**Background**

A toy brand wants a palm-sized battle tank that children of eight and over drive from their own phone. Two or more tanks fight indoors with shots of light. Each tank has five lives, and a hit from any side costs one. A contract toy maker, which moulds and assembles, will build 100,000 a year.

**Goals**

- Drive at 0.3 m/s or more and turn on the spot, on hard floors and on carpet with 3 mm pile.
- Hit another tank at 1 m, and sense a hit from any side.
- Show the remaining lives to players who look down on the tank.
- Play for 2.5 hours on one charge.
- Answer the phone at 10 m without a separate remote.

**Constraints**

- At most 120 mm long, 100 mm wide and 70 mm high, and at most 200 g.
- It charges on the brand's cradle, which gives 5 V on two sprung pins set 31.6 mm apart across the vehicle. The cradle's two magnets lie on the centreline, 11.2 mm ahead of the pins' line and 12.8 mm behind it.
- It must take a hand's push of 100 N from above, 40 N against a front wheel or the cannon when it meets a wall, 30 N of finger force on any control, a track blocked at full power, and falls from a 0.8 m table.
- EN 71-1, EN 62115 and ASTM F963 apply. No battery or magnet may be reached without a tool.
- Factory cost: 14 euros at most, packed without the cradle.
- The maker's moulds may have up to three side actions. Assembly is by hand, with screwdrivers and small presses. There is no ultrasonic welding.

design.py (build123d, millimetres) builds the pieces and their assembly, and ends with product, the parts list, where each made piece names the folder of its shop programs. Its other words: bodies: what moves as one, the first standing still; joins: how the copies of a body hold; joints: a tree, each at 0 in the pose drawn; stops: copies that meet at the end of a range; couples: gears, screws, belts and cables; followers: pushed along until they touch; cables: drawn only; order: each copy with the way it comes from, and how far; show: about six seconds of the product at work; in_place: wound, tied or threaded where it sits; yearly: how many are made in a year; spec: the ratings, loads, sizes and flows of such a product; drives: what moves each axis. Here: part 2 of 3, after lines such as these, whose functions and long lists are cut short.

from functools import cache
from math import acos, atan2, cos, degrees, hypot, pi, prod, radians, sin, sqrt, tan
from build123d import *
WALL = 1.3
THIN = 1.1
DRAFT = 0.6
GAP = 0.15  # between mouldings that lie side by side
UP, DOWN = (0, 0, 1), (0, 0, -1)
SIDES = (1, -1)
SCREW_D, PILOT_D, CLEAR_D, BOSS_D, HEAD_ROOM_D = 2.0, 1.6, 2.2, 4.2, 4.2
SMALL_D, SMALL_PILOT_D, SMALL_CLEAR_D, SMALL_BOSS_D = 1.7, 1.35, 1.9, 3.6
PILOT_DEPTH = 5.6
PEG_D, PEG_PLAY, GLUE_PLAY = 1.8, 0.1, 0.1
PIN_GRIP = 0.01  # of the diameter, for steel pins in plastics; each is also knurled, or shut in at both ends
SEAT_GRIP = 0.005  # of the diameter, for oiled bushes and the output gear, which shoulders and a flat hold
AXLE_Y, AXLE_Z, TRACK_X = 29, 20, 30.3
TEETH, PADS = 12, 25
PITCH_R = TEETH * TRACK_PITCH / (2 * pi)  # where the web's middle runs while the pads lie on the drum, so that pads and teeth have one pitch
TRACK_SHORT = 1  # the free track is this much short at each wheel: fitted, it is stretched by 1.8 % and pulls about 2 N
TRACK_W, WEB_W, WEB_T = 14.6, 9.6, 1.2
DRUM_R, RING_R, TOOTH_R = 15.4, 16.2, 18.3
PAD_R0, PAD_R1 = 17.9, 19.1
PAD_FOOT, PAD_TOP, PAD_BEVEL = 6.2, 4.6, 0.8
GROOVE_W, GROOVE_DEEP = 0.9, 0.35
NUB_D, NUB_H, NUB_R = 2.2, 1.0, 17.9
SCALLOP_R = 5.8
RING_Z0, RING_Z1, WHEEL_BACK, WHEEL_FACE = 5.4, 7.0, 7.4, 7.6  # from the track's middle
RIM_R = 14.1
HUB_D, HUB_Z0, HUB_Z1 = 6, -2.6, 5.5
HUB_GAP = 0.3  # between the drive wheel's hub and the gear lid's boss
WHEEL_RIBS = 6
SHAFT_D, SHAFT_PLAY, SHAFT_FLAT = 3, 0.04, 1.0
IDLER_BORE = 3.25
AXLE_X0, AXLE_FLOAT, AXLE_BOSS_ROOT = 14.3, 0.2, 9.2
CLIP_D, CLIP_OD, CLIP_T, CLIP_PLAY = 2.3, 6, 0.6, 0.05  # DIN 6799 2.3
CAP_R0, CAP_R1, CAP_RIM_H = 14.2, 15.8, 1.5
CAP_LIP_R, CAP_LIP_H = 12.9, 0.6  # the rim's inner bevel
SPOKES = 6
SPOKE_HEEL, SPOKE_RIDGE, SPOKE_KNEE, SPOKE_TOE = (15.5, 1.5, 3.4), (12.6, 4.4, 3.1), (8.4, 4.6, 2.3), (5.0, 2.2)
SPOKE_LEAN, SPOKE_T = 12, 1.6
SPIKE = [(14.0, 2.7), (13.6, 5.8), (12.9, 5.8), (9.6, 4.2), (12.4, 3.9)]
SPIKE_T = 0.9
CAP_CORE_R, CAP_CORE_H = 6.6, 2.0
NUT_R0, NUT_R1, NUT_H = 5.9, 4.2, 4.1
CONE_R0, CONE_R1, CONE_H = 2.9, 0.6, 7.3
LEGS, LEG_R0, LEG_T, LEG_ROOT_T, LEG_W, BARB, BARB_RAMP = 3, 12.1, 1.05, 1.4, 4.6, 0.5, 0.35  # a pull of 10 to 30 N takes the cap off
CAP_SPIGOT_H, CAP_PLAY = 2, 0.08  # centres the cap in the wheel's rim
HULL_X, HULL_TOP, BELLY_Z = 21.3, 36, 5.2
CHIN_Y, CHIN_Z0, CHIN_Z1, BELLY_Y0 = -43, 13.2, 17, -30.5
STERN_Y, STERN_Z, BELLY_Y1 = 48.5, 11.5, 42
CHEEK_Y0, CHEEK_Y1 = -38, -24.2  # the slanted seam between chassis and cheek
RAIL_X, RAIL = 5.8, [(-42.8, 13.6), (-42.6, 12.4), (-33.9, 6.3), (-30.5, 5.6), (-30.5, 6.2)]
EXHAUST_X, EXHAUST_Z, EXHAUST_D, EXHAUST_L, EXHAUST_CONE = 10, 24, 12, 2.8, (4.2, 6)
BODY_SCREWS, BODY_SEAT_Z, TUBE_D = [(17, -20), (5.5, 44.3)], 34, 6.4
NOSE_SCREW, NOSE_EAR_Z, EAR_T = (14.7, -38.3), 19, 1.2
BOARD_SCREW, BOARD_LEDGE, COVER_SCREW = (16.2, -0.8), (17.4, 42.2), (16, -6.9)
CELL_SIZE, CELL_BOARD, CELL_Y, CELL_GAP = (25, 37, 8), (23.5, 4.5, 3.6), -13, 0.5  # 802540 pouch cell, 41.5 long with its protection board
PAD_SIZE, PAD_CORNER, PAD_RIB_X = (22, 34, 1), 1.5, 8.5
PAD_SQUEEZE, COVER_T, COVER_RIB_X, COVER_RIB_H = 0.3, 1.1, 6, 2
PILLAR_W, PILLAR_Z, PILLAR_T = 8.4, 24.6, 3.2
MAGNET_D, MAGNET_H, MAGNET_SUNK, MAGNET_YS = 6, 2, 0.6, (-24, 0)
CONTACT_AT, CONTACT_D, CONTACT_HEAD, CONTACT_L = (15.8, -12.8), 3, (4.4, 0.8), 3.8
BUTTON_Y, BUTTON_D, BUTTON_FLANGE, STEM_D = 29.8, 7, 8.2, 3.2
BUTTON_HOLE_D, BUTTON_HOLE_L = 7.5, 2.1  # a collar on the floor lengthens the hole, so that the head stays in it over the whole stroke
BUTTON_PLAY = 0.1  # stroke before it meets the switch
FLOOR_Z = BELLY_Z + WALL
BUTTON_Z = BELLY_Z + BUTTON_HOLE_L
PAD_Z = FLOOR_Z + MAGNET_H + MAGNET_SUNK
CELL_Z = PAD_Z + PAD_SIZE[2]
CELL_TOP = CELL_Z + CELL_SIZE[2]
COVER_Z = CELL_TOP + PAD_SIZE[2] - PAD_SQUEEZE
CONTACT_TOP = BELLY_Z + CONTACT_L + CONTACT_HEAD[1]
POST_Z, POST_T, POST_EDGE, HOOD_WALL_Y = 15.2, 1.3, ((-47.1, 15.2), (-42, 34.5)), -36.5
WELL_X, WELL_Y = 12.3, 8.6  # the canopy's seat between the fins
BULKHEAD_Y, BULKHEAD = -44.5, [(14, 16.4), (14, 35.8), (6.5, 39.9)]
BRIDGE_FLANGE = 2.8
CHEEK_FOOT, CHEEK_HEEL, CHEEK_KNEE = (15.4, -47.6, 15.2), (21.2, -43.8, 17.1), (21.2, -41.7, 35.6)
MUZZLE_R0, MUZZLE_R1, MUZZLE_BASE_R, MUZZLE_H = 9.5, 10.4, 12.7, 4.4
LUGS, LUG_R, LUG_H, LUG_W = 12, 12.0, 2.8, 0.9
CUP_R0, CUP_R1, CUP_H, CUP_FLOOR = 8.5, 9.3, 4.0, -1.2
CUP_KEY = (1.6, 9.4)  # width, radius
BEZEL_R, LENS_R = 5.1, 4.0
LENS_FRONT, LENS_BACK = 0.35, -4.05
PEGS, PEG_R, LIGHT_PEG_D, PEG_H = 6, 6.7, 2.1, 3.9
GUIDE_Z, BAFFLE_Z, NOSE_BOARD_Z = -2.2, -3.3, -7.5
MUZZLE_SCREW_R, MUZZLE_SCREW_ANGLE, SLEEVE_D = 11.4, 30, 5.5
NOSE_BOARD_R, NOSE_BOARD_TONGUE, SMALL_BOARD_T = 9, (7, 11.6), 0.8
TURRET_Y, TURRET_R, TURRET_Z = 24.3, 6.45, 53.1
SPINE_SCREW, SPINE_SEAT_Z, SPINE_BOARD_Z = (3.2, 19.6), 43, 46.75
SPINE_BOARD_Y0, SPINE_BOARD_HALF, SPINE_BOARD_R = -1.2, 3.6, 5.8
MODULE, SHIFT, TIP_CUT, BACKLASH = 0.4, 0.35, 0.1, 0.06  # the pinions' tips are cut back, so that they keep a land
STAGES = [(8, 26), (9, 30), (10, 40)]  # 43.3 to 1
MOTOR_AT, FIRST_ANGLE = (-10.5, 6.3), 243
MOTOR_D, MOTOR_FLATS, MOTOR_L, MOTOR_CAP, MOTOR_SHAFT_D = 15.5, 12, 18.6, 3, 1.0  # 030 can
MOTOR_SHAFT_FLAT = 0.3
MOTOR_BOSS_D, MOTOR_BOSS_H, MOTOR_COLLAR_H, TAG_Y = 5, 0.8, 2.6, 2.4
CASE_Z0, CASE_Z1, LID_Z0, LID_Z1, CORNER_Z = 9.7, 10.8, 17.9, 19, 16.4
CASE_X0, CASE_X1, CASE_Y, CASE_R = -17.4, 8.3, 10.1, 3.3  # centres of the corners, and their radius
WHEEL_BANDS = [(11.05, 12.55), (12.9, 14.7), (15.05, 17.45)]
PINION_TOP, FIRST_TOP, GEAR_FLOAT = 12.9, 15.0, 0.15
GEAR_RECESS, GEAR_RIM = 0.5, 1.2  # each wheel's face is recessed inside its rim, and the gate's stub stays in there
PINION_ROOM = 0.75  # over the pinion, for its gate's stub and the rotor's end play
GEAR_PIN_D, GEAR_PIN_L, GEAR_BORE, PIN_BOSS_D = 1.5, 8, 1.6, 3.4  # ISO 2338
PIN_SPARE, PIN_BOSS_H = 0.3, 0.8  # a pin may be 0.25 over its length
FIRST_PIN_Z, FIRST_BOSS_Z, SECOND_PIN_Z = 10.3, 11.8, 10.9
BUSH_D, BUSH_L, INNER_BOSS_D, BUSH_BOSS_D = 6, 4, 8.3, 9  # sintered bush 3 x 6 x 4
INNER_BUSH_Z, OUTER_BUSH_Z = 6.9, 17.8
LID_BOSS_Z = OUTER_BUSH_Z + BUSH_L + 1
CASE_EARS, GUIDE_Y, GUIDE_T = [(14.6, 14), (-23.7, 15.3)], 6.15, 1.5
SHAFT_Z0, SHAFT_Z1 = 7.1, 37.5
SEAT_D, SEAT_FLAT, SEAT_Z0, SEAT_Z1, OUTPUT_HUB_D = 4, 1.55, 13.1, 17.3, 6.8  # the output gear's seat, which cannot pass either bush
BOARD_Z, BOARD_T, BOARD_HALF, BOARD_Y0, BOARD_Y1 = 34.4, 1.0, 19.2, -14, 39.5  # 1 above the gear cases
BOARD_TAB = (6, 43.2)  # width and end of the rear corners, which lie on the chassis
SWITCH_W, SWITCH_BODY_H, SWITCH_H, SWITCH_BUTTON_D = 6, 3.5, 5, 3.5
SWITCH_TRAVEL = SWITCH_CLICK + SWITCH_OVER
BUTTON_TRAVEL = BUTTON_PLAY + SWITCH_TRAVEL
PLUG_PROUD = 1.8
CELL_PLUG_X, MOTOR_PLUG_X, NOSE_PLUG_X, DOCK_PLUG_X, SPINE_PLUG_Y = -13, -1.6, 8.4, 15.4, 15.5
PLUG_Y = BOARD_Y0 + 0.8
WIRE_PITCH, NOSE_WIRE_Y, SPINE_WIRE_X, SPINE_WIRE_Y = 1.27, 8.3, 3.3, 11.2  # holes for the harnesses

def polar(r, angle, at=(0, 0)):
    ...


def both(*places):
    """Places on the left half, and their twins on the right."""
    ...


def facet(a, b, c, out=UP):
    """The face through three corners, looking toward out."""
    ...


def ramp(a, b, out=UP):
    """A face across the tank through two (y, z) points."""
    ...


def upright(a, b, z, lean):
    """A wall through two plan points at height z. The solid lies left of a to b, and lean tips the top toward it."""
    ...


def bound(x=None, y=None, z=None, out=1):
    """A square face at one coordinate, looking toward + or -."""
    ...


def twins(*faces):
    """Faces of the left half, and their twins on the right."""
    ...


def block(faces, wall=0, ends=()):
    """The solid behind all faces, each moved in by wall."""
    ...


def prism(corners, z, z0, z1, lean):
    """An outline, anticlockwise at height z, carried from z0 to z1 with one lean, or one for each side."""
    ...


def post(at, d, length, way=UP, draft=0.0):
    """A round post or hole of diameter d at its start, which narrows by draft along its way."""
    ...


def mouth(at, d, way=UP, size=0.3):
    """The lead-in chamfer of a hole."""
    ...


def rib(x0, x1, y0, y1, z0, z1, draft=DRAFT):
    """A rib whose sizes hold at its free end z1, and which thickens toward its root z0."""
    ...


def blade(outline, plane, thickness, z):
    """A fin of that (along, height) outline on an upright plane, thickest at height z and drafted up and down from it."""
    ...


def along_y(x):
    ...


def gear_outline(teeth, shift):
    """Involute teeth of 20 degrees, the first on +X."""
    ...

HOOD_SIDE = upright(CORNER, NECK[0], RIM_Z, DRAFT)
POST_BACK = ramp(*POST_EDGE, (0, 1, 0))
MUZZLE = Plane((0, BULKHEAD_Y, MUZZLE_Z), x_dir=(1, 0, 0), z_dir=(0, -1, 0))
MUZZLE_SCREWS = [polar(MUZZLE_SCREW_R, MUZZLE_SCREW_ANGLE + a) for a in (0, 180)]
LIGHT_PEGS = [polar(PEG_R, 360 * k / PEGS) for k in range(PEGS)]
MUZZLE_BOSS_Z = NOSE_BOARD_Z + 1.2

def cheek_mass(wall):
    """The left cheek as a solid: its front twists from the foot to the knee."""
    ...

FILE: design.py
def make_nose():
    lean, back, top = tan(radians(DRAFT)), BULKHEAD_Y + WALL, POST_EDGE[1][1] - GAP
    seam = ramp((CHEEK_Y0 - GAP, CHIN_Z1 + 0.1), (CHEEK_Y1 - GAP, HULL_TOP), (0, 1, 0))
    hood, behind_post, half_width = HOOD_SIDE.offset(GAP), ramp(*POST_EDGE, (0, -1, 0)).offset(-GAP), BULKHEAD[0][0]
    x, y = NOSE_SCREW
    with BuildPart() as half:
        add(cheek_mass(0) & block([seam, bound(x=half_width, out=-1), bound(y=CHEEK_Y1 + 0.7), bound(z=POST_Z, out=-1)]))
        add([block([hood, POST_BACK.offset(GAP)]), block([hood, bound(z=top, out=-1)])], mode=Mode.SUBTRACT)  # where the shell's post and hood lie
        add(block([bound(x=half_width), bound(x=half_width - 1.2, out=-1), bound(y=BULKHEAD_Y, out=-1), POST_BACK.offset(GAP + 1.2), bound(z=top)]))
        add(cheek_mass(1.2) & block([behind_post], 1.2, [bound(y=back, out=-1)]), mode=Mode.SUBTRACT)
        add(block([ramp(CHEEK_FOOT[1:], CHEEK_HEEL[1:]), ramp((CHIN_Y, CHIN_Z1), (CHEEK_Y0, CHIN_Z1 + 0.1))]), mode=Mode.SUBTRACT)
        with BuildSketch(Plane.XZ.offset(-BULKHEAD_Y)):
            Polygon((0, BULKHEAD[0][1]), *BULKHEAD, (0, BULKHEAD[-1][1]), align=None)
        extrude(amount=-WALL)
        # the forked ear that is screwed to the chassis
        ear = [Plane((x + s * 2.2, y, 0), z_dir=(s, lean, 0)) for s in SIDES] + [Plane((0, y, NOSE_EAR_Z + EAR_T * (s > 0)), z_dir=(0, lean * 0.9, s)) for s in SIDES]
        add(block([*ear, bound(y=y + 2.3), bound(y=back - 0.1, out=-1)]))
        add([post((x, y, NOSE_EAR_Z - 1), CLEAR_D, 3), prism([(x - CLEAR_D / 2, y), (x + CLEAR_D / 2, y), (x + CLEAR_D / 2 + 0.1, y + 3), (x - CLEAR_D / 2 - 0.1, y + 3)], 0, NOSE_EAR_Z - 1, NOSE_EAR_Z + 2, 0)], mode=Mode.SUBTRACT)
    with BuildPart() as nose:
        add(half.part)
        mirror(about=Plane.YZ)
        with BuildSketch(Plane.XZ.offset(-back)):  # a flange backs the narrow bridge over the cannon's hole, from side wall to side wall
            (x1, z1), (x2, z2) = BULKHEAD[1:]
            outer, inner = [(x1, top - 1), (x1, z1), (x2, z2)], [(x2 - 0.3, z2 - 1.2), (x1 - 1.2, z1 - 0.7), (x1 - 1.2, top - 1)]
            Polygon(*outer, *((-x, z) for x, z in outer[::-1]), *((-x, z) for x, z in inner[::-1]), *inner, align=None)
        extrude(amount=BRIDGE_FLANGE, dir=(0, 1, 0), taper=1)
        with BuildSketch(MUZZLE):
            Circle(CUP_R0 + 0.15)
            with Locations((0, CUP_R0)):
                Rectangle(CUP_KEY[0] + 0.1, 2 * (CUP_KEY[1] - CUP_R0) + 0.2)
            with Locations(*MUZZLE_SCREWS):
                Circle(SMALL_BOSS_D / 2 + 0.1)
        extrude(amount=-WALL, mode=Mode.SUBTRACT)
    return nose.part


def make_muzzle_ring():
    with BuildPart() as ring:
        with BuildSketch(Plane.XZ):
            with BuildLine():
                Polyline((MUZZLE_BASE_R, 0.5), (MUZZLE_BASE_R + 0.02, 0), (MUZZLE_R0 + 0.3, 0), (MUZZLE_R0 + 0.28, 1.15), (MUZZLE_R0 - 0.1, 1.15), (MUZZLE_R0, MUZZLE_H), (MUZZLE_R1, MUZZLE_H))
                ThreePointArc((MUZZLE_R1, MUZZLE_H), (MUZZLE_R1 + 0.7, MUZZLE_H / 2), (MUZZLE_BASE_R, 0.5))
            make_face()
        revolve(axis=Axis.Z)
        fillet(ring.faces().sort_by(Axis.Z)[-1].edges(), 0.3)
        with BuildPart(mode=Mode.PRIVATE) as lug:
            add(rib(MUZZLE_R1, LUG_R, -LUG_W / 2, LUG_W / 2, 0.3, LUG_H, 3))
            fillet(lug.faces().sort_by(Axis.Z)[-1].edges(), 0.25)
        with PolarLocations(0, LUGS):
            add(lug.part)
        add([post((*at, 0.3), SMALL_BOSS_D - 0.2, 0.3 - MUZZLE_BOSS_Z, DOWN, DRAFT) for at in MUZZLE_SCREWS])
        add([post((0, 0, 0), 2 * MUZZLE_R0 + 0.6, 0.4), *(post((*at, MUZZLE_BOSS_Z), SMALL_PILOT_D, 5) for at in MUZZLE_SCREWS)], mode=Mode.SUBTRACT)
    return ring.part


def make_muzzle_cup():
    with BuildPart() as cup:
        with BuildSketch(Plane.XZ):
            with BuildLine():
                Polyline((CUP_R0 - 0.3, 0.6), (CUP_R0 - 0.2, CUP_H), (CUP_R1 - 0.05, CUP_H), (CUP_R1 + 0.02, 1.1), (MUZZLE_R0 + 0.2, 1.1), (MUZZLE_R0 + 0.2, 0), (CUP_R0, 0), (CUP_R0 - 0.1, GUIDE_Z),
                         (LENS_R, GUIDE_Z), (LENS_R + 0.05, 0), (BEZEL_R - 0.1, 0), (BEZEL_R + 0.1, CUP_FLOOR), (CUP_R0 - 1.6, CUP_FLOOR))
                ThreePointArc((CUP_R0 - 1.6, CUP_FLOOR), (CUP_R0 - 0.7, CUP_FLOOR + 0.65), (CUP_R0 - 0.3, 0.6))
            make_face()
        revolve(axis=Axis.Z)
        add(rib(-CUP_KEY[0] / 2, CUP_KEY[0] / 2, CUP_R0 - 0.4, CUP_KEY[1], 0, -WALL, 0))
        add([post((*at, GUIDE_Z), LIGHT_PEG_D + 0.3, 3) for at in LIGHT_PEGS], mode=Mode.SUBTRACT)
        with BuildSketch():  # the pegs' holes open outward behind the flange, where a wall would be too thin
            with PolarLocations(CUP_R0, PEGS):
                Rectangle(2 * (CUP_R0 - PEG_R), LIGHT_PEG_D)
        extrude(amount=GUIDE_Z, mode=Mode.SUBTRACT)
    return cup.part


def make_light_guide():
    with BuildPart() as guide:
        with BuildSketch(Plane.XY.offset(BAFFLE_Z)):
            Circle(CUP_R0 - 0.1)
            Circle(BEZEL_R - 0.1, mode=Mode.SUBTRACT)
        extrude(amount=GUIDE_Z - BAFFLE_Z)
        add([post((*at, GUIDE_Z), LIGHT_PEG_D + 0.1, PEG_H - GUIDE_Z, draft=1) for at in LIGHT_PEGS])
        fillet(guide.edges().group_by(Axis.Z)[-1], 0.3)
    return guide.part


def make_lens():
    """A clear biconvex lens, which gathers the emitter's light into a beam of 8 degrees to each side."""
    front_r, back_r = LENS_R - 0.12, LENS_R - 0.5
    with BuildPart() as lens:
        with BuildSketch(Plane.XZ):
            with BuildLine():
                Polyline((back_r, BAFFLE_Z), (BEZEL_R - 0.25, BAFFLE_Z), (BEZEL_R - 0.25, GUIDE_Z), (LENS_R - 0.1, GUIDE_Z), (front_r, CUP_FLOOR))
                TangentArc((0, LENS_FRONT), (front_r, CUP_FLOOR), tangent=(1, 0))
                Line((0, LENS_FRONT), (0, LENS_BACK))
                TangentArc((0, LENS_BACK), (back_r, BAFFLE_Z), tangent=(1, 0))
            make_face()
        revolve(axis=Axis.Z)
    return lens.part


def make_baffle():
    """Backs the lens and the light guide, and carries the nose board. Its white tube, lit by the core lamp, makes the lens glow."""
    with BuildPart() as baffle:
        add(post((0, 0, BAFFLE_Z), 2 * CUP_R0 + 1.6, THIN, DOWN))
        add(post((0, 0, BAFFLE_Z), 2 * LENS_R + 1.4, BAFFLE_Z - NOSE_BOARD_Z, DOWN, 1))
        for at in MUZZLE_SCREWS:
            add([post((*at, BAFFLE_Z), SLEEVE_D, BAFFLE_Z - NOSE_BOARD_Z, DOWN, DRAFT), post((*at, BAFFLE_Z), SLEEVE_D, -WALL - BAFFLE_Z, UP, DRAFT)])
            add([post((*at, MUZZLE_BOSS_Z), SMALL_BOSS_D - 0.2, 6, draft=-DRAFT), post((*at, NOSE_BOARD_Z), SMALL_CLEAR_D, 2)], mode=Mode.SUBTRACT)
        add(post((0, 0, BAFFLE_Z), 2 * LENS_R - 0.8, BAFFLE_Z - NOSE_BOARD_Z, DOWN, -1), mode=Mode.SUBTRACT)
        add([post((*at, BAFFLE_Z), LIGHT_PEG_D, THIN, DOWN) for at in LIGHT_PEGS], mode=Mode.SUBTRACT)
    return baffle.part


# ---------------------------------------------------------------- chassis

DRIVE_SCREWS = [(z, AXLE_Y + x) for x, z in CASE_EARS]
BOSSES = [(NOSE_SCREW, NOSE_EAR_Z), *((at, AXLE_Z - EAR_T / 2) for at in DRIVE_SCREWS), (BOARD_SCREW, BOARD_Z), (COVER_SCREW, COVER_Z)]
BAY_ENDS = [CELL_Y + s * (CELL_SIZE[1] / 2 + CELL_GAP + 0.5) for s in SIDES]  # the middles of the walls behind and before the cell
PAD_Y = sum(MAGNET_YS) / 2
AXLE_BOSS_X = TRACK_X + HUB_Z0 - AXLE_FLOAT


def tub(wall):
    sides = [*twins(upright((HULL_X, 0), (HULL_X, 1), HULL_TOP, -DRAFT)), upright((0, CHIN_Y), (1, CHIN_Y), CHIN_Z1, -1), upright((1, STERN_Y), (0, STERN_Y), HULL_TOP, -DRAFT)]
    belly = [bound(z=BELLY_Z, out=-1), ramp((CHIN_Y, CHIN_Z0), (BELLY_Y0, BELLY_Z), DOWN), ramp((BELLY_Y1, BELLY_Z), (STERN_Y, STERN_Z), DOWN)]
    solid = block(belly, wall, [*(side.offset(-min(wall, THIN)) for side in sides), bound(z=HULL_TOP + 5)])  # the ribbed sides are thinner than the floor
    return solid.fillet(1.7 - wall, solid.edges().filter_by(lambda e: e.center().Z < HULL_TOP))


def make_chassis():
    aft = (0, 1, 0)
    with BuildPart() as fittings:  # all that stands on the floor
        for x, y in BODY_SCREWS:
            add(post((x, y, BODY_SEAT_Z + 0.8), TUBE_D, 30, DOWN, -0.5))
        (x0, y0), (x1, y1) = BODY_SCREWS
        add([rib(x0, HULL_X, y0 - 2.2, y0 + 2.2, BELLY_Z, BODY_SEAT_Z + 0.8, 0.5), rib(x1 - 2.2, x1 + 2.2, y1, STERN_Y, BELLY_Z, BODY_SEAT_Z + 0.8, 0.5)])
        for (x, y), z in BOSSES:
            add(post((x, y, z), BOSS_D - 0.2, z - BELLY_Z, DOWN, -0.5))
        add(rib(NOSE_SCREW[0] - 0.5, NOSE_SCREW[0] + 0.5, CHIN_Y, NOSE_SCREW[1], BELLY_Z, CHIN_Z1 - 0.5))
        x, y = DRIVE_SCREWS[0]
        add(rib(x - 0.5, x + 0.5, y, STERN_Y, BELLY_Z, AXLE_Z - 2))
        add([rib(x, HULL_X, y - 0.45, y + 0.45, BELLY_Z, z - 2, 0.5) for (x, y), z in BOSSES[2:]])
        x, y = BOARD_LEDGE
        add(rib(x, HULL_X, y - 0.5, y + 0.5, BELLY_Z, BOARD_Z, 0.5))
        bay, fore, rear = CELL_SIZE[0] / 2 + CELL_GAP + 0.15, -AXLE_Y - PILLAR_W / 2, -AXLE_Y + PILLAR_W / 2
        # the idler axle crosses a hollow pillar and ends in its inner wall, which takes the wheel's moment down to the floor
        add(rib(bay, HULL_X, fore, rear, BELLY_Z, PILLAR_Z, 0.5) - rib(bay + PILLAR_T, HULL_X + 1, fore + 1.15, rear - 1.15, PILLAR_Z + 1, BELLY_Z, 0.5))
        add(rib(PAD_RIB_X - 0.5, PAD_RIB_X + 0.5, PAD_Y - PAD_SIZE[1] / 2, PAD_Y + PAD_SIZE[1] / 2, BELLY_Z, PAD_Z))
        add(post((*CONTACT_AT, BELLY_Z), CONTACT_D + 2.3, CONTACT_L, draft=1))
        mirror(about=Plane.YZ)
        add([rib(-PAD_RIB_X, PAD_RIB_X, y - 0.5, y + 0.5, BELLY_Z, PAD_Z) for y in (PAD_Y - 3, PAD_Y + 3)])
        # a full wall parts the cell from the motors' tags; the low one before it passes the protection board
        add([rib(-half, half, y - 0.5, y + 0.5, BELLY_Z, z) for y, half, z in zip(BAY_ENDS, (DRIVE_SCREWS[1][0], 10), (COVER_Z, CELL_Z + 1.8))])
        add([post((0, y, PAD_Z), MAGNET_D + 2.4, PAD_Z - BELLY_Z, DOWN, -1) for y in MAGNET_YS])
        add(post((0, BUTTON_Y, BUTTON_Z), BUTTON_HOLE_D + 2 * THIN, BUTTON_HOLE_L, DOWN, -1))
        add(tub(WALL / 2), mode=Mode.INTERSECT)
    with BuildPart() as chassis:
        add(tub(0))
        add(tub(WALL), mode=Mode.SUBTRACT)
        add(fittings.part)
        add(block([bound(z=HULL_TOP, out=-1)]), mode=Mode.SUBTRACT)
        seam = [bound(z=CHIN_Z1, out=-1), ramp((CHEEK_Y0, CHIN_Z1), (CHEEK_Y1, HULL_TOP), aft)]
        add(block(seam) - [post((x, y, CHIN_Z1 - 1), BOSS_D + 0.4, 4) for x, y in both(NOSE_SCREW)], mode=Mode.SUBTRACT)
        add([blade(RAIL, along_y(s * RAIL_X), 1.2, CHIN_Z1) - tub(WALL / 2) for s in SIDES])
        for s in SIDES:
            inward = (-s, 0, 0)
            reach = AXLE_BOSS_X - HULL_X + 0.6
            add(post((s * AXLE_BOSS_X, -AXLE_Y, AXLE_Z), HUB_D + 0.2, reach, inward, -degrees(atan2(AXLE_BOSS_ROOT - HUB_D, 2 * reach))))
            add([post((s * AXLE_BOSS_X, -AXLE_Y, AXLE_Z), SHAFT_D * (1 - PIN_GRIP), AXLE_BOSS_X - AXLE_X0, inward), mouth((s * AXLE_BOSS_X, -AXLE_Y, AXLE_Z), SHAFT_D * (1 - PIN_GRIP), inward)], mode=Mode.SUBTRACT)
            # exhaust nozzle
            stern = (s * EXHAUST_X, STERN_Y - 0.6, EXHAUST_Z)
            add(post(stern, EXHAUST_D, EXHAUST_L + 0.6, aft, 4) - post(stern, EXHAUST_D - 3, EXHAUST_L + 0.7, aft, -4))
            add(post(stern, EXHAUST_CONE[0], EXHAUST_CONE[1] + 0.6, aft, 12))
        # slots for the output shafts' bearings
        with BuildSketch(Plane.YZ):
            r = BUSH_BOSS_D / 2 + 0.05
            with BuildLine():
                Polyline((AXLE_Y + r, AXLE_Z), (AXLE_Y + r + 0.2, HULL_TOP), (AXLE_Y - r - 0.2, HULL_TOP), (AXLE_Y - r, AXLE_Z))
                ThreePointArc((AXLE_Y - r, AXLE_Z), (AXLE_Y, AXLE_Z - r), (AXLE_Y + r, AXLE_Z))
            make_face()
        extrude(amount=HULL_X + 1, both=True, mode=Mode.SUBTRACT)
        holes = []
        for x, y in both(*BODY_SCREWS):
            holes += [post((x, y, BODY_SEAT_Z - WALL), HEAD_ROOM_D, 29, DOWN, -0.5), post((x, y, BODY_SEAT_Z - 2), CLEAR_D, 3), post((x, y, BODY_SEAT_Z), BOSS_D + 0.2, 1, draft=-10)]
        for at, z in BOSSES:
            holes += [post((x, y, z), PILOT_D + 0.05, PILOT_DEPTH, DOWN, DRAFT) for x, y in both(at)]
        for x, y in both(CONTACT_AT):
            holes += [post((x, y, BELLY_Z), CONTACT_D + PEG_PLAY, CONTACT_L), mouth((x, y, BELLY_Z + CONTACT_L), CONTACT_D + PEG_PLAY, DOWN, 0.2)]
        for y in MAGNET_YS:
            holes += [post((0, y, FLOOR_Z), MAGNET_D + GLUE_PLAY, 3), mouth((0, y, PAD_Z), MAGNET_D + GLUE_PLAY, DOWN, 0.2)]
        add([*holes, post((0, BUTTON_Y, BELLY_Z), BUTTON_HOLE_D, BUTTON_HOLE_L), mouth((0, BUTTON_Y, BELLY_Z), BUTTON_HOLE_D, UP, 0.5)], mode=Mode.SUBTRACT)
    return chassis.part


def make_button():
    """The belly button, whose stem reaches the switch under the main board."""
    top, stop = BOARD_Z - SWITCH_H - BUTTON_PLAY - BUTTON_Z, AXLE_Z - GUIDE_Y - GUIDE_T / 2 - 0.03 - BUTTON_TRAVEL - BUTTON_Z
    with BuildPart() as button:
        add([post((0, 0, 0), BUTTON_D, BUTTON_HOLE_L, DOWN, 2), post((0, 0, 0), BUTTON_FLANGE, 0.9)])
        fillet(button.faces().sort_by(Axis.Z)[0].edges(), 0.3)
        add(post((0, 0, 0), STEM_D + 0.1, top, draft=0.5))
        chamfer(button.faces().sort_by(Axis.Z)[-1].edges(), 0.3)
        add(rib(-2.9, 2.9, -0.5, 0.5, 0.5, stop))  # meets the lower guide just after the click, and takes a hard push off the board
    return button.part


def make_contact():
    """A rivet whose tip lies flush in the belly. Its lead is soldered to the head before it is dropped in from inside."""
    with BuildPart() as contact:
        add([post((0, 0, 0), *CONTACT_HEAD), post((0, 0, 0), CONTACT_D, CONTACT_L, DOWN)])
        chamfer(contact.faces().sort_by(Axis.Z)[0].edges(), 0.25)
        fillet(contact.faces().sort_by(Axis.Z)[-1].edges(), 0.25)
    return contact.part


def make_cell_cover():
    """Holds the cell down through its upper pad, and the two contacts by a leg each."""
    (screw_x, screw_y), (contact_x, contact_y), (rear, front) = COVER_SCREW, CONTACT_AT, BAY_ENDS
    half, top, ears_y, leg_y = CELL_SIZE[0] / 2, COVER_Z + COVER_T, DRIVE_SCREWS[1][1] - 3, contact_y + 0.3
    side = [(half, front - 0.6), (half, leg_y - 0.2), (screw_x + 2.5, leg_y - 0.2), (screw_x + 2.5, screw_y + 2.5), (half, screw_y + 2.5), (half, ears_y), (CASE_Z0 - 0.5, ears_y), (CASE_Z0 - 0.5, rear + 0.5)]
    with BuildPart() as cover:
        with BuildSketch(Plane.XY.offset(COVER_Z)):
            Polygon(*side, *((-x, y) for x, y in side[::-1]), align=None)
            fillet(vertices(), 0.5)
            with Locations(*both(COVER_SCREW)):
                Circle(CLEAR_D / 2, mode=Mode.SUBTRACT)
        extrude(amount=COVER_T)
        add([rib(s * COVER_RIB_X - 0.5, s * COVER_RIB_X + 0.5, front + 1, ears_y, top, top + COVER_RIB_H) for s in SIDES])
        add(rib(-half - 1, half + 1, screw_y - 0.5, screw_y + 0.5, top, top + COVER_RIB_H))
        add(rib(-10, 10, front - 0.5, front + 0.5, COVER_Z, CELL_TOP - 1.8))  # a lip before the cell
        add([rib(s * contact_x - 1.8, s * contact_x + 1.8, leg_y, leg_y + THIN, COVER_Z, CONTACT_TOP) for s in SIDES])
    return cover.part


def make_cell_pad():
    with BuildPart() as pad:
        with BuildSketch():
            RectangleRounded(*PAD_SIZE[:2], PAD_CORNER)
        extrude(amount=PAD_SIZE[2])
    return pad.part


# ---------------------------------------------------------------- tracks, wheels and hubcaps

def track_pad():
    """One pad, with its drum line on y = 0 and the track's width along z."""
    foot, top = PAD_FOOT / 2, PAD_TOP / 2
    low, knee, high = PAD_R0 - DRUM_R, PAD_R1 - DRUM_R, AXLE_Z - DRUM_R
    with BuildPart() as pad:
        for belly, width in ((RING_R + 0.05 - DRUM_R, TRACK_W), (0, WEB_W + 0.6)):  # the deeper middle runs between the wheels' rings
            with BuildSketch():
                with BuildLine():
                    Polyline((foot, low), (foot, knee), (top, high), (-top, high), (-foot, knee), (-foot, low))
                    ThreePointArc((-foot, low), (0, belly), (foot, low))
                make_face()
            extrude(amount=width / 2, both=True)
        for s in SIDES:
            split(bisect_by=Plane((0, high, s * (TRACK_W / 2 - PAD_BEVEL)), z_dir=(0, PAD_BEVEL, s * (high - knee))), keep=Keep.BOTTOM)
        with Locations((0, high, 0)):
            Box(GROOVE_W, 2 * GROOVE_DEEP, TRACK_W, mode=Mode.SUBTRACT)
        with BuildSketch(Plane.XY.offset(TRACK_W / 2)):
            with Locations((0, NUB_R - DRUM_R - 0.2)):
                RegularPolygon(NUB_D / 2, 6)
        extrude(amount=NUB_H, taper=8)
    return pad.part


def make_track():
    """The free track, drawn TRACK_SHORT into each wheel. Stretched over them, its pads stand TRACK_PITCH apart along the web's middle."""
    half_run = AXLE_Y - TRACK_SHORT
    pitch, pad = 2 * (pi * PITCH_R + 2 * half_run) / PADS, track_pad()
    places = []
    for k in range(-(PADS // 2), PADS // 2 + 1):  # from the pad on the idler's nose, along the lower and the upper run
        along = abs(k) * pitch - pi * PITCH_R / 2
        run, way = min(max(along, 0), 2 * half_run), 1 if k < 0 else -1
        places.append(Pos(run - half_run, 0) * Rot(Z=90 + way * (90 + degrees((along - run) / PITCH_R))) * Pos(0, DRUM_R))
    with BuildPart() as track:
        with BuildSketch():
            SlotCenterToCenter(2 * half_run, 2 * PITCH_R + WEB_T)
            SlotCenterToCenter(2 * half_run, 2 * PITCH_R - WEB_T, mode=Mode.SUBTRACT)
        extrude(amount=WEB_W / 2, both=True)
        with Locations(*places):
            add(pad)
    return track.part


def wheel_blank(turn):
    """A drum between two toothed rings, on a ribbed web; +z is outward, and the first scallop lies at the angle turn."""
    web, slot = EAR_T / 2, LEG_T + BARB + 0.1
    with BuildPart() as wheel:
        with BuildSketch(Plane.XZ):
            with BuildLine():
                Polyline((0, HUB_Z0), (HUB_D / 2, HUB_Z0), (HUB_D / 2 + 0.05, -web), (DRUM_R - THIN - 0.08, -web), (DRUM_R - THIN, -WHEEL_BACK), (RING_R - 0.05, -WHEEL_BACK), (RING_R - 0.05, -RING_Z0), (DRUM_R, -RING_Z0), (DRUM_R, RING_Z0),
                         (RING_R, RING_Z0), (RING_R, WHEEL_FACE), (RIM_R + 0.3, WHEEL_FACE), (RIM_R, WHEEL_FACE - 0.3), (RIM_R - 0.1, web), (HUB_D / 2 + 0.05, web), (HUB_D / 2, HUB_Z1), (0, HUB_Z1), close=True)
            make_face()
        revolve(axis=Axis.Z)
        for z in (-RING_Z1, RING_Z0):
            with BuildSketch(Plane.XY.offset(z)):
                Circle(TOOTH_R)
                with PolarLocations(RING_R + SCALLOP_R - 0.03, TEETH, start_angle=turn):
                    Circle(SCALLOP_R, mode=Mode.SUBTRACT)
                Circle(DRUM_R, mode=Mode.SUBTRACT)
            extrude(amount=RING_Z1 - RING_Z0)
        with PolarLocations(0, WHEEL_RIBS):
            add(prism([(2, -0.5), (RIM_R + 0.3, -0.5), (RIM_R + 0.3, 0.5), (2, 0.5)], HUB_Z0, HUB_Z0, 0, -1))
        with BuildSketch(Plane.XY.offset(-web)):  # slots for the hubcap's legs
            with PolarLocations(LEG_R0 - 0.03 + slot / 2, LEGS, start_angle=90):
                Rectangle(slot, LEG_W + 0.3)
        extrude(amount=2 * web, mode=Mode.SUBTRACT)
    return wheel.part


def make_idler_wheel():
    with BuildPart() as wheel:
        add(wheel_blank(0))
        add([post((0, 0, HUB_Z0), IDLER_BORE, HUB_Z1 - HUB_Z0), mouth((0, 0, HUB_Z0), IDLER_BORE)], mode=Mode.SUBTRACT)
    return wheel.part


def make_drive_wheel():
    """With an odd count of pads, its teeth stand half a pitch from the idler's."""
    flat, bore, end = SHAFT_FLAT + 0.05, SHAFT_D + 0.06, LID_BOSS_Z + HUB_GAP - TRACK_X
    with BuildPart() as wheel:
        add(wheel_blank(180 / TEETH))
        # the hub runs on to the gear lid's boss, which takes a push or a fall on the hubcap
        add(post((0, 0, HUB_Z0), HUB_D, HUB_Z0 - end, DOWN, DRAFT))
        add([post((0, 0, HUB_Z0), bore, HUB_Z0 - end, DOWN, -DRAFT), mouth((0, 0, end), bore + 0.1)], mode=Mode.SUBTRACT)
        # the flat's lead-in leaves a land, which stops on the shaft's shoulder
        for face in (bound(x=flat), Plane((flat, 0, HUB_Z0 + 0.35), z_dir=(3, 0, 1))):
            add(post((0, 0, HUB_Z0), bore, HUB_Z1 - HUB_Z0) & block([face]), mode=Mode.SUBTRACT)
    return wheel.part


def hubcap_spoke():
    """The spoke on +x: an arch from the rim to the core."""
    slope = lambda a, b: facet((a[0], 0, a[1]), (b[0], 0, b[1]), (a[0], 1, a[1]))
    flank = lambda a, b, s: facet((a[0], s * a[2], a[1]), (b[0], s * b[2], b[1]), (b[0], s * (b[2] + tan(radians(SPOKE_LEAN))), b[1] - 1), (0, s, 0))
    tops = [slope(SPOKE_HEEL, SPOKE_RIDGE), slope(SPOKE_RIDGE, SPOKE_KNEE), slope(SPOKE_KNEE, SPOKE_TOE)]
    flanks = [f for s in SIDES for f in (flank(SPOKE_HEEL, SPOKE_RIDGE, s), flank(SPOKE_RIDGE, SPOKE_KNEE, s))]
    with BuildPart() as spoke:
        add(block([*tops, *flanks, bound(z=0, out=-1), bound(x=SPOKE_TOE[0] - 0.5, out=-1)]))
        add(post((0, 0, 0), 2 * CAP_R1 + 0.2, 8, draft=1), mode=Mode.INTERSECT)
        add(block(tops, SPOKE_T, [bound(x=CAP_CORE_R + 0.1, out=-1)]) & post((0, 0, 0), 2 * CAP_LIP_R, 4, draft=1), mode=Mode.SUBTRACT)
        add(blade(SPIKE, Plane.XZ, SPIKE_T + 0.05, 2))
    return spoke.part


def make_hubcap():
    leg_z, spoke = -WHEEL_FACE - EAR_T / 2, hubcap_spoke()
    with BuildPart() as cap:
        with BuildSketch(Plane.XZ):
            Polygon((CAP_LIP_R, 0), (CAP_R1, 0), (CAP_R1 - 0.05, CAP_RIM_H - 0.5), (CAP_R1 - 0.6, CAP_RIM_H), (CAP_R0, CAP_RIM_H), (CAP_LIP_R, CAP_LIP_H), align=None)
            Polygon((0, 0), (CAP_CORE_R, 0), (NUT_R0 + 0.1, CAP_CORE_H), (0, CAP_CORE_H), align=None)
        revolve(axis=Axis.Z)
        with PolarLocations(0, SPOKES):
            add(spoke)
        add(prism([polar(NUT_R1, 30 + 60 * k) for k in range(6)], NUT_H, CAP_CORE_H - 0.5, NUT_H, degrees(atan2((NUT_R0 - NUT_R1) * cos(pi / 6), NUT_H - CAP_CORE_H + 0.5))))
        with Locations((0, 0, NUT_H)):
            Cone(CONE_R0, CONE_R1, CONE_H - NUT_H, align=(Align.CENTER, Align.CENTER, Align.MIN))
        fillet(cap.faces().sort_by(Axis.Z)[-1].edges(), 0.4)
        with BuildSketch(Plane.XZ):  # cored from behind
            Polygon((0, 0), (NUT_R0 - 0.8, 0), (NUT_R1 - 1.3, NUT_H - 1.1), (CONE_R0 - 1, NUT_H - 1.1), (0.6, NUT_H + 1.2), (0, NUT_H + 1.2), align=None)
        revolve(axis=Axis.Z, mode=Mode.SUBTRACT)
        # three snap legs, each under a window; their barbs are ramped both ways, so that the cap can be changed
        with BuildPart(mode=Mode.PRIVATE) as leg:
            with BuildSketch(Plane.YZ):
                Polygon((LEG_R0 + 0.1, 1), (LEG_R0, leg_z), (LEG_R0 - BARB, leg_z - BARB_RAMP), (LEG_R0 - BARB, leg_z - BARB_RAMP - 0.4), (LEG_R0 + 0.3, leg_z - 1.9), (LEG_R0 + LEG_T - 0.1, leg_z - 1.9), (LEG_R0 + LEG_T, leg_z - 1),
                        (LEG_R0 + 0.1 + LEG_ROOT_T, 0), (CAP_R0 + 0.3, 0), (CAP_R0 + 0.3, CAP_RIM_H - 0.1), align=None)
            extrude(amount=LEG_W, both=True)
            add(block(twins(upright((LEG_W / 2, 0), (LEG_W / 2, 1), leg_z, -DRAFT))), mode=Mode.INTERSECT)
        with PolarLocations(0, LEGS):
            add(leg.part)
        # between the legs, three arcs of a spigot take side loads and stiffen the rim
        spigot_r, gap = RIM_R - CAP_PLAY, degrees((LEG_W / 2 + 1.4) / CAP_LIP_R)
        for k in range(LEGS):
            with BuildSketch(Plane.XZ.rotated((0, 0, 90 + gap + 360 * k / LEGS))):
                Polygon((CAP_LIP_R, 0), (CAP_LIP_R + 0.03, -CAP_SPIGOT_H), (spigot_r - 0.25, -CAP_SPIGOT_H), (spigot_r, 0.4 - CAP_SPIGOT_H), (spigot_r, 0), align=None)
            revolve(axis=Axis.Z, revolution_arc=360 / LEGS - 2 * gap)
    return cap.part


AXLE_X1 = TRACK_X + HUB_Z1 + AXLE_FLOAT


def clip_groove(z):
    return post((0, 0, z), SHAFT_D + 1, CLIP_T + CLIP_PLAY) - post((0, 0, z), CLIP_D, 1)


def make_idler_axle():
    """Knurled into the chassis's boss, with its end in the pillar behind; the wheel comes off with its clip."""
    with BuildPart() as axle:
        add(post((0, 0, AXLE_X0), SHAFT_D, SHAFT_Z1 - AXLE_X0))
        chamfer(axle.edges().filter_by(GeomType.CIRCLE), 0.3)
        add(clip_groove(AXLE_X1), mode=Mode.SUBTRACT)
    return axle.part


# ---------------------------------------------------------------- drive unit

CENTRES = [MODULE * (a + b) / 2 for a, b in STAGES]
FIRST_AT = polar(CENTRES[0], FIRST_ANGLE, MOTOR_AT)
REACH = hypot(*FIRST_AT)
SECOND_AT = polar(CENTRES[2], degrees(atan2(FIRST_AT[1], FIRST_AT[0]) + acos((CENTRES[2] ** 2 + REACH ** 2 - CENTRES[1] ** 2) / (2 * CENTRES[2] * REACH))))
GEAR_AXES = [MOTOR_AT, FIRST_AT, SECOND_AT, (0, 0)]

LID_SCREWS = [(CASE_X1, CASE_Y), (CASE_X0, -CASE_Y)]
CROSS_SCREW, CROSS_SEAT_Z = (CASE_X1, -CASE_Y), 1.8
SECOND_TOP = LID_Z0 - GEAR_FLOAT
CLIP_Z = TRACK_X + HUB_Z1 + 0.05
BUSH_BORE = BUSH_D * (1 - SEAT_GRIP)


def gear_turns():
    """How far pinion, first and second gear are turned, so that their teeth mesh with the output gear as drawn."""
    turns = [0]
    for k in (2, 1, 0):
        (small, large), (x0, y0), (x1, y1) = STAGES[k], GEAR_AXES[k], GEAR_AXES[k + 1]
        toward = degrees(atan2(y0 - y1, x0 - x1))
        turns.insert(0, (toward + 180 + 180 / small + (toward - turns[0]) * large / small) % 360)
    return turns[:3]


def case_outline(z, inset=0):
    face = Face.make_rect(CASE_X1 - CASE_X0 + 2 * (CASE_R - inset), 2 * (CASE_Y + CASE_R - inset), Plane(((CASE_X0 + CASE_X1) / 2, 0, z)))
    return face.fillet_2d(CASE_R - inset, face.vertices())


def lid_corners(more):
    """The two corners in which the lid steps down to its screws."""
    size = 2 * (CASE_R + more)
    return [Solid.make_box(size, size, 4, Plane((x - size / 2 + 0.4 * s, y - size / 2 + 0.4 * s, CORNER_Z))) for (x, y), s in zip(LID_SCREWS, SIDES)]


def make_gear_case():
    lean = tan(radians(0.55))
    with BuildPart() as case:
        extrude(case_outline(CASE_Z0), amount=LID_Z0 - CASE_Z0, taper=DRAFT)
        extrude(case_outline(CASE_Z1, THIN + 0.05), amount=LID_Z0 - CASE_Z1, taper=-DRAFT, mode=Mode.SUBTRACT)
        add([post((*at, CASE_Z1), 2 * CASE_R - 1.4, CORNER_Z - CASE_Z1, draft=DRAFT) for at in LID_SCREWS])
        add(lid_corners(0.1), mode=Mode.SUBTRACT)
        add([post((*FIRST_AT, CASE_Z1), PIN_BOSS_D - 0.3, FIRST_BOSS_Z - CASE_Z1), post((*SECOND_AT, CASE_Z1), PIN_BOSS_D, WHEEL_BANDS[1][0] - GEAR_FLOAT - CASE_Z1)])
        # on the back: a collar round both motors, the inner bearing's boss, and two posts that meet the other case
        with BuildSketch(Plane.XY.offset(CASE_Z0)):
            with Locations(MOTOR_AT, (MOTOR_AT[0], -MOTOR_AT[1])):
                Circle(MOTOR_D / 2 + THIN + 0.1)
            Rectangle(60, 2 * (CASE_Y + CASE_R), mode=Mode.INTERSECT)
            with Locations((MOTOR_AT[0] - MOTOR_D / 2, -MOTOR_AT[1])):
                Rectangle(5, 7.6, mode=Mode.SUBTRACT)  # the other motor's tags pass here
        extrude(amount=-MOTOR_COLLAR_H)
        add(post((0, 0, CASE_Z0), INNER_BOSS_D, CASE_Z0 - INNER_BUSH_Z + 1, DOWN, DRAFT))
        add([post((*CROSS_SCREW, CASE_Z0), TUBE_D, CASE_Z0, DOWN, DRAFT), post((CASE_X1, CASE_Y, CASE_Z0), BOSS_D + 0.2, CASE_Z0 + 0.6, DOWN, DRAFT)])
        stem = BUTTON_Y - AXLE_Y
        for s in SIDES:  # guides for the button's stem
            add(rib(stem - 3.2, stem + 3.2, s * GUIDE_Y - GUIDE_T / 2, s * GUIDE_Y + GUIDE_T / 2, CASE_Z0, 0.05, 0.55))
        add(rib(stem + 0.8, stem + 1.8, -GUIDE_Y, GUIDE_Y, CASE_Z0, STEM_D / 2 + 0.7))  # their web, for a finger's full force
        add(post((stem, -8, 0), STEM_D + 0.5, 16, (0, 1, 0)), mode=Mode.SUBTRACT)
        for s in SIDES:
            with BuildSketch(Plane.XY.offset(CASE_Z0)):
                with Locations((MOTOR_AT[0], s * MOTOR_AT[1])):
                    Circle(MOTOR_D / 2 + 0.1)
                    Rectangle(20, MOTOR_FLATS + 0.15, mode=Mode.INTERSECT)
                with Locations((MOTOR_AT[0], 0)):
                    Rectangle(10, 1)
            extrude(amount=-MOTOR_COLLAR_H, mode=Mode.SUBTRACT)
            rim, flats = (MOTOR_AT[0], s * MOTOR_AT[1], CASE_Z0 - MOTOR_COLLAR_H), MOTOR_FLATS / 2 + 0.37
            add(mouth(rim, MOTOR_D + 0.2) & block([Plane(Vector(rim) + Vector(0, way * flats, 0), z_dir=(0, way, 1)) for way in SIDES]), mode=Mode.SUBTRACT)
        # the forked ears that are screwed to the chassis, one behind the axle and one before the motors
        for (x, z), way, wall in zip(CASE_EARS, SIDES, (CASE_X1 + CASE_R - 0.5, CASE_X0 - CASE_R + 0.5)):
            add(block([*(Plane((0, s * EAR_T / 2, z), z_dir=(0, s, lean)) for s in SIDES), Plane((x + way * 2.5, 0, z), z_dir=(way, 0, lean)), bound(x=wall, out=-way), bound(z=CASE_Z0, out=-1), bound(z=z + 2.4)]))
            add([post((x, -1, z), CLEAR_D, 2, (0, 1, 0)), rib(x - CLEAR_D / 2, x + CLEAR_D / 2, -1, 1, z + 3, z, 2)], mode=Mode.SUBTRACT)
        pin_hole = GEAR_PIN_D * (1 - PIN_GRIP)
        add([mouth((*at, z), pin_hole, DOWN, 0.2) for at, z in ((FIRST_AT, FIRST_BOSS_Z), (SECOND_AT, WHEEL_BANDS[1][0] - GEAR_FLOAT))], mode=Mode.SUBTRACT)
        add([post((*MOTOR_AT, CASE_Z0), MOTOR_BOSS_D + 0.1, THIN), mouth((*MOTOR_AT, CASE_Z0), MOTOR_BOSS_D + 0.1, UP, 0.2),
             post((0, 0, INNER_BUSH_Z), BUSH_BORE, BUSH_L), mouth((0, 0, CASE_Z1), BUSH_BORE, DOWN), post((0, 0, INNER_BUSH_Z - 1), SHAFT_D + 1, 1),
             *(post((*at, z), pin_hole, 3) for at, z in ((FIRST_AT, FIRST_PIN_Z), (SECOND_AT, SECOND_PIN_Z))),
             post((*CROSS_SCREW, CROSS_SEAT_Z), HEAD_ROOM_D - 0.2, CASE_Z1 - CROSS_SEAT_Z, draft=-DRAFT), post((*CROSS_SCREW, 0), CLEAR_D, 2), post((*CROSS_SCREW, 0.6), BOSS_D + 0.15, 0.6, DOWN, -10),
             post((CASE_X1, CASE_Y, -0.6), PILOT_D + 0.05, PILOT_DEPTH, draft=DRAFT), *(post((*at, CORNER_Z), SMALL_PILOT_D + 0.05, 4.6, DOWN, DRAFT) for at in LID_SCREWS)], mode=Mode.SUBTRACT)
    return case.part


LID_SEAT_Z = CORNER_Z + THIN


def make_gear_lid():
    with BuildPart() as lid:
        extrude(case_outline(CORNER_Z, 0.08), amount=LID_Z0 - CORNER_Z)
        add(lid_corners(0)[0].fuse(lid_corners(0)[1]), mode=Mode.INTERSECT)
        extrude(case_outline(LID_Z0, 0.08), amount=LID_Z1 - LID_Z0)
        with BuildSketch(Plane.XY.offset(LID_Z0)):  # the lap inside the case's rim
            add(case_outline(0, THIN + 0.1))
            add(case_outline(0, THIN + 1), mode=Mode.SUBTRACT)
        extrude(amount=-0.8)
        add([post((0, 0, LID_Z1), BUSH_BOSS_D + 0.05, LID_BOSS_Z - LID_Z1, draft=DRAFT), *(post((*at, LID_Z1), PIN_BOSS_D, PIN_BOSS_H) for at in (FIRST_AT, SECOND_AT)),
             post((*FIRST_AT, LID_Z0), PIN_BOSS_D, LID_Z0 - FIRST_TOP - GEAR_FLOAT, DOWN)])
        add(post((*MOTOR_AT, LID_Z0), 2.4, LID_Z0 - PINION_TOP - PINION_ROOM, DOWN, DRAFT))  # keeps the pinion on its flat
        # the pockets carry the pins' outer ends, and are deep enough for the longest pin
        add([post((0, 0, OUTER_BUSH_Z + BUSH_L), BUSH_BORE, BUSH_L, DOWN), mouth((0, 0, LID_Z0), BUSH_BORE), post((0, 0, LID_Z1), SHAFT_D + 1, 5),
             post((*FIRST_AT, FIRST_PIN_Z + GEAR_PIN_L + PIN_SPARE), GEAR_PIN_D + 0.06, 4, DOWN), mouth((*FIRST_AT, FIRST_TOP + GEAR_FLOAT), GEAR_PIN_D + 0.06, UP, 0.2),
             post((*SECOND_AT, SECOND_PIN_Z + GEAR_PIN_L + PIN_SPARE), GEAR_PIN_D + 0.06, 2, DOWN), mouth((*SECOND_AT, LID_Z0), GEAR_PIN_D + 0.06, UP, 0.2),
             *(post((*at, CORNER_Z), SMALL_CLEAR_D, 2) for at in LID_SCREWS), *(post((*at, LID_SEAT_Z), 3.6, 2) for at in LID_SCREWS)], mode=Mode.SUBTRACT)
    return lid.part


def make_pinion():
    with BuildPart() as pinion:
        with BuildSketch(Plane.XY.offset(PINION_TOP)):
            add(gear_outline(STAGES[0][0], SHIFT))
        extrude(amount=CASE_Z1 - 0.1 - PINION_TOP)
        # it stops on the shoulder of the shaft's flat, where the lead-in leaves a land
        add([cut & block([bound(x=MOTOR_SHAFT_FLAT)]) for cut in (post((0, 0, CASE_Z0), MOTOR_SHAFT_D - 0.02, 5), mouth((0, 0, CASE_Z1 - 0.1), MOTOR_SHAFT_D - 0.02, UP, 0.15))], mode=Mode.SUBTRACT)
    return pinion.part


def cluster(stage, top):
    """The wheel of one stage, and above it the pinion of the next."""
    (z0, z1), root = WHEEL_BANDS[stage], MODULE * (STAGES[stage][1] / 2 - 1.25 - SHIFT)
    with BuildPart() as gear:
        with BuildSketch(Plane.XY.offset(z0)):
            add(gear_outline(STAGES[stage][1], -SHIFT))
        extrude(amount=z1 - z0)
        with BuildSketch(Plane.XY.offset(z1)):
            add(gear_outline(STAGES[stage + 1][0], SHIFT))
        extrude(amount=top - z1)
        add(post((0, 0, z0), 2 * (root - GEAR_RIM), GEAR_RECESS) - post((0, 0, z0), PIN_BOSS_D, GEAR_RECESS), mode=Mode.SUBTRACT)
        if stage == 0:
            add(post((0, 0, z0), PIN_BOSS_D + 0.2, FIRST_BOSS_Z + GEAR_FLOAT - z0), mode=Mode.SUBTRACT)  # over the pin's boss
        add([post((0, 0, CASE_Z1), GEAR_BORE, 8), mouth((0, 0, z0 if stage else FIRST_BOSS_Z + GEAR_FLOAT), GEAR_BORE, UP, 0.2)], mode=Mode.SUBTRACT)
    return gear.part


def make_first_gear():
    with BuildPart() as gear:
        add(cluster(0, FIRST_TOP))
    return gear.part


def make_second_gear():
    with BuildPart() as gear:
        add(cluster(1, SECOND_TOP))
    return gear.part


OUTPUT_HUB = (INNER_BUSH_Z + BUSH_L + 0.1, OUTER_BUSH_Z - 0.1)


def make_output_gear():
    """Pressed lightly onto its seat, up to the step in its bore; the flat carries the torque."""
    (z0, z1), bore = WHEEL_BANDS[2], SEAT_D * (1 - SEAT_GRIP)
    with BuildPart() as gear:
        with BuildSketch(Plane.XY.offset(z0)):
            add(gear_outline(STAGES[2][1], -SHIFT))
        extrude(amount=z1 - z0)
        add([post((0, 0, z), 12, GEAR_RECESS, way) for z, way in ((z0, UP), (z1, DOWN))], mode=Mode.SUBTRACT)
        add([post((0, 0, z0 + 1), OUTPUT_HUB_D, z0 + 1 - OUTPUT_HUB[0], DOWN, DRAFT), post((0, 0, z0 + 1), OUTPUT_HUB_D, OUTPUT_HUB[1] - z0 - 1)])
        add([post((0, 0, OUTPUT_HUB[0]), SHAFT_D, 3), post((0, 0, SEAT_Z0), bore, 6) & block([bound(x=SEAT_FLAT)]), mouth((0, 0, OUTPUT_HUB[1]), bore, DOWN)], mode=Mode.SUBTRACT)
    return gear.part


FLAT_Z = TRACK_X + HUB_Z0


def make_output_shaft():
    with BuildPart() as shaft:
        add([post((0, 0, SHAFT_Z0), SHAFT_D - SHAFT_PLAY, SHAFT_Z1 - SHAFT_Z0), post((0, 0, SEAT_Z0), SEAT_D, SEAT_Z1 - SEAT_Z0)])
        chamfer([*shaft.edges().group_by(Axis.Z)[0], *shaft.edges().group_by(Axis.Z)[-1]], 0.3)
        add(clip_groove(CLIP_Z), mode=Mode.SUBTRACT)
        add([block([bound(x=SHAFT_FLAT, out=-1), bound(z=FLAT_Z, out=-1)]), block([bound(x=SEAT_FLAT, out=-1)])], mode=Mode.SUBTRACT)
    return shaft.part


# ---------------------------------------------------------------- boards

def make_main_board():
    with BuildPart() as board:
        with BuildSketch():
            with Locations((0, (BOARD_Y0 + BOARD_Y1) / 2)):
                Rectangle(2 * BOARD_HALF, BOARD_Y1 - BOARD_Y0)
            with Locations(*both((BOARD_HALF - BOARD_TAB[0] / 2, BOARD_Y1))):
                Rectangle(BOARD_TAB[0], 2 * (BOARD_TAB[1] - BOARD_Y1))
            fillet(vertices(), 0.6)
            with Locations(*both(BOARD_SCREW)):
                Circle(CLEAR_D / 2, mode=Mode.SUBTRACT)
        extrude(amount=BOARD_T)
    return board.part


def make_nose_board():
    with BuildPart() as board:
        with BuildSketch() as outline:
            Circle(NOSE_BOARD_R)
            SlotCenterToCenter(2 * MUZZLE_SCREW_R, SLEEVE_D - 0.3, rotation=MUZZLE_SCREW_ANGLE)
            Rectangle(*NOSE_BOARD_TONGUE, align=(Align.CENTER, Align.MIN))  # for the status lamp
            fillet(outline.vertices().filter_by(lambda v: hypot(v.X, v.Y) < NOSE_BOARD_R + 0.01 or v.Y > NOSE_BOARD_R), 1)
            with Locations(*MUZZLE_SCREWS):
                Circle(SMALL_CLEAR_D / 2, mode=Mode.SUBTRACT)
        extrude(amount=SMALL_BOARD_T)
    return board.part


def make_spine_board():
    side = [(SPINE_BOARD_HALF, SPINE_BOARD_Y0), (SPINE_BOARD_HALF + 0.9, WELL_Y + 1), (SPINE_BOARD_R, TURRET_Y)]
    with BuildPart() as board:
        with BuildSketch():
            with BuildLine():
                Polyline(*side[::-1], *((-x, y) for x, y in side))
                ThreePointArc(side[-1], (0, TURRET_Y + SPINE_BOARD_R), (-SPINE_BOARD_R, TURRET_Y))
            make_face()
            with Locations(*both(SPINE_SCREW)):
                Circle(SMALL_CLEAR_D / 2, mode=Mode.SUBTRACT)
        extrude(amount=SMALL_BOARD_T)
    return board.part


# ---------------------------------------------------------------- bought parts

def make_motor():
    with BuildPart() as motor:
        with BuildSketch():
            Circle(MOTOR_D / 2)
            Rectangle(MOTOR_D, MOTOR_FLATS, mode=Mode.INTERSECT)
        extrude(amount=-MOTOR_L)
        fillet(motor.faces().sort_by(Axis.Z)[-1].edges(), 0.6)
        add([post((0, 0, 0), MOTOR_BOSS_D, MOTOR_BOSS_H), post((0, 0, -MOTOR_L), MOTOR_BOSS_D, 2 * CASE_Z0 - MOTOR_L, DOWN)])
        with Locations(*((-MOTOR_D / 2 - 0.3, s * TAG_Y, -MOTOR_L + MOTOR_CAP / 2) for s in SIDES)):
            Box(2.6, 0.3, 1.5)  # solder tags
        add(post((0, 0, 1), MOTOR_SHAFT_D + 0.04, MOTOR_L, DOWN), mode=Mode.SUBTRACT)
    return motor.part


def make_motor_shaft():
    with BuildPart() as shaft:
        add(post((0, 0, 1.05 - MOTOR_L), MOTOR_SHAFT_D, MOTOR_L - 1.05 + WHEEL_BANDS[0][1] + 0.25 - CASE_Z0))
        chamfer(shaft.edges().group_by(Axis.Z)[-1], 0.15)
        add(block([bound(x=MOTOR_SHAFT_FLAT, out=-1), bound(z=THIN - 0.1, out=-1)]), mode=Mode.SUBTRACT)
    return shaft.part


def tapping_screw(d, length):
    with BuildPart() as screw:
        with BuildSketch(Plane.XZ):
            Polygon((0, -length), (0.1 * d, -length), (d / 2, 0.8 * d - length), (d / 2, 0), (0.95 * d, 0), (0.95 * d, 0.48 * d), (0.65 * d, 0.83 * d), (0, 0.83 * d), align=None)
        revolve(axis=Axis.Z)
        with Locations((0, 0, 0.83 * d)):
            Box(d, 0.22 * d, 0.8 * d, mode=Mode.SUBTRACT)
            Box(0.22 * d, d, 0.8 * d, mode=Mode.SUBTRACT)
    return screw.part


def rod(d, length, bore=0, edge=0.2):
    """A pin, a magnet or a bush."""
    with BuildPart() as part:
        add(post((0, 0, 0), d, length))
        chamfer(part.edges().filter_by(GeomType.CIRCLE), edge)
        if bore:
            Hole(bore / 2)
    return part.part


def make_clip():
    with BuildPart() as clip:
        with BuildSketch():
            Circle(CLIP_OD / 2)
            Circle(CLIP_D / 2, mode=Mode.SUBTRACT)
            Polygon((0, -0.97), (CLIP_OD / 2, -1.2), (CLIP_OD / 2, 1.2), (0, 0.97), align=None, mode=Mode.SUBTRACT)
        extrude(amount=CLIP_T)
    return clip.part


def make_cell():
    with BuildPart() as cell:
        Box(*CELL_SIZE, align=(Align.CENTER, Align.CENTER, Align.MIN))
        fillet(cell.edges().filter_by(Axis.Y), 1.5)
        with Locations((0, -(CELL_SIZE[1] + CELL_BOARD[1]) / 2, CELL_SIZE[2] / 2)):
            Box(*CELL_BOARD)  # the protection board under its tape
    return cell.part


def make_switch():
    with BuildPart() as switch:
        Box(SWITCH_W, SWITCH_W, SWITCH_BODY_H, align=(Align.CENTER, Align.CENTER, Align.MIN))
        with Locations(*((0, s * 2.25, 0.15) for s in SIDES)):
            Box(SWITCH_W + 3, 0.7, 0.3)  # terminals
        add(post((0, 0, SWITCH_BODY_H), SWITCH_BUTTON_D + 0.1, 0.8 + SWITCH_TRAVEL, DOWN), mode=Mode.SUBTRACT)
    return switch.part


def make_switch_button():
    with BuildPart() as button:
        add(post((0, 0, SWITCH_H), SWITCH_BUTTON_D, SWITCH_H - SWITCH_BODY_H + 0.8, DOWN))
        chamfer(button.edges().group_by(Axis.Z)[-1], 0.15)
    return button.part


EMITTER_Y, EMITTER_LEAD = SPINE_BOARD_Y0 - 0.15, 2


def make_emitter():
    """A 3 mm infrared lamp with its leads cut short."""
    with BuildPart() as lamp:
        add([post((0, 0, 0), 3.8, 1), post((0, 0, 0), 3, 5.2)])
        fillet(lamp.edges().group_by(Axis.Z)[-1], 1.45)
        with Locations(*((s * 1.27, 0, -EMITTER_LEAD / 2) for s in SIDES)):
            Box(0.5, 0.5, EMITTER_LEAD)
    return lamp.part


def socket(series, ways):
    """A side-entry socket on z = 0, its mouth on y = 0 and open toward -y."""
    pitch, more, depth, height = series
    with BuildPart() as part:
        Box((ways - 1) * pitch + more, depth, height, align=(Align.CENTER, Align.MIN, Align.MIN))
        add(plug(series, ways), mode=Mode.SUBTRACT)
    return part.part


def plug(series, ways):
    pitch, more, depth, height = series
    wide = (ways - 1) * pitch + more - 1.1
    with BuildPart() as part:
        with Locations((0, -PLUG_PROUD, 0.4)):
            Box(wide, depth + 0.6, 0.58 * height, align=(Align.CENTER, Align.MIN, Align.MIN))
            Box(wide / 3, depth + 0.6, 0.7 * height, align=(Align.CENTER, Align.MIN, Align.MIN))  # key
    return part.part


# ---------------------------------------------------------------- places

HERE, FLIP = Location(), Rot(X=180)
# The right gear case and track are the left ones turned over about the tank's length.
DRIVES = [Plane((0, AXLE_Y, AXLE_Z), x_dir=(0, 1, 0), z_dir=(s, 0, 0)).location for s in SIDES]
IDLERS = [Pos(0, -2 * AXLE_Y, 0) * d for d in DRIVES]
WHEEL, HUBCAP = Pos(0, 0, TRACK_X), Pos(0, 0, TRACK_X + WHEEL_FACE)
PINION_TURN, FIRST_TURN, SECOND_TURN = gear_turns()
BOARD_TOP = BOARD_Z + BOARD_T
SWITCH = Pos(0, BUTTON_Y, BOARD_Z) * FLIP
NOSE_BOARD = MUZZLE.location * Pos(0, 0, NOSE_BOARD_Z - SMALL_BOARD_T)
CELL_PLUG, MOTOR_PLUG, NOSE_PLUG, DOCK_PLUG = (Pos(x, PLUG_Y, BOARD_TOP) for x in (CELL_PLUG_X, MOTOR_PLUG_X, NOSE_PLUG_X, DOCK_PLUG_X))
SPINE_PLUG = Pos(0, SPINE_PLUG_Y, BOARD_TOP)
NOSE_WIRES = [(WIRE_PITCH * (k - 1.5), NOSE_WIRE_Y) for k in range(4)]
SPINE_WIRES = [(-SPINE_WIRE_X, SPINE_WIRE_Y + WIRE_PITCH * k) for k in (4, 3, 2, 1, 0)] + [(SPINE_WIRE_X, SPINE_WIRE_Y + WIRE_PITCH * k) for k in range(4)]
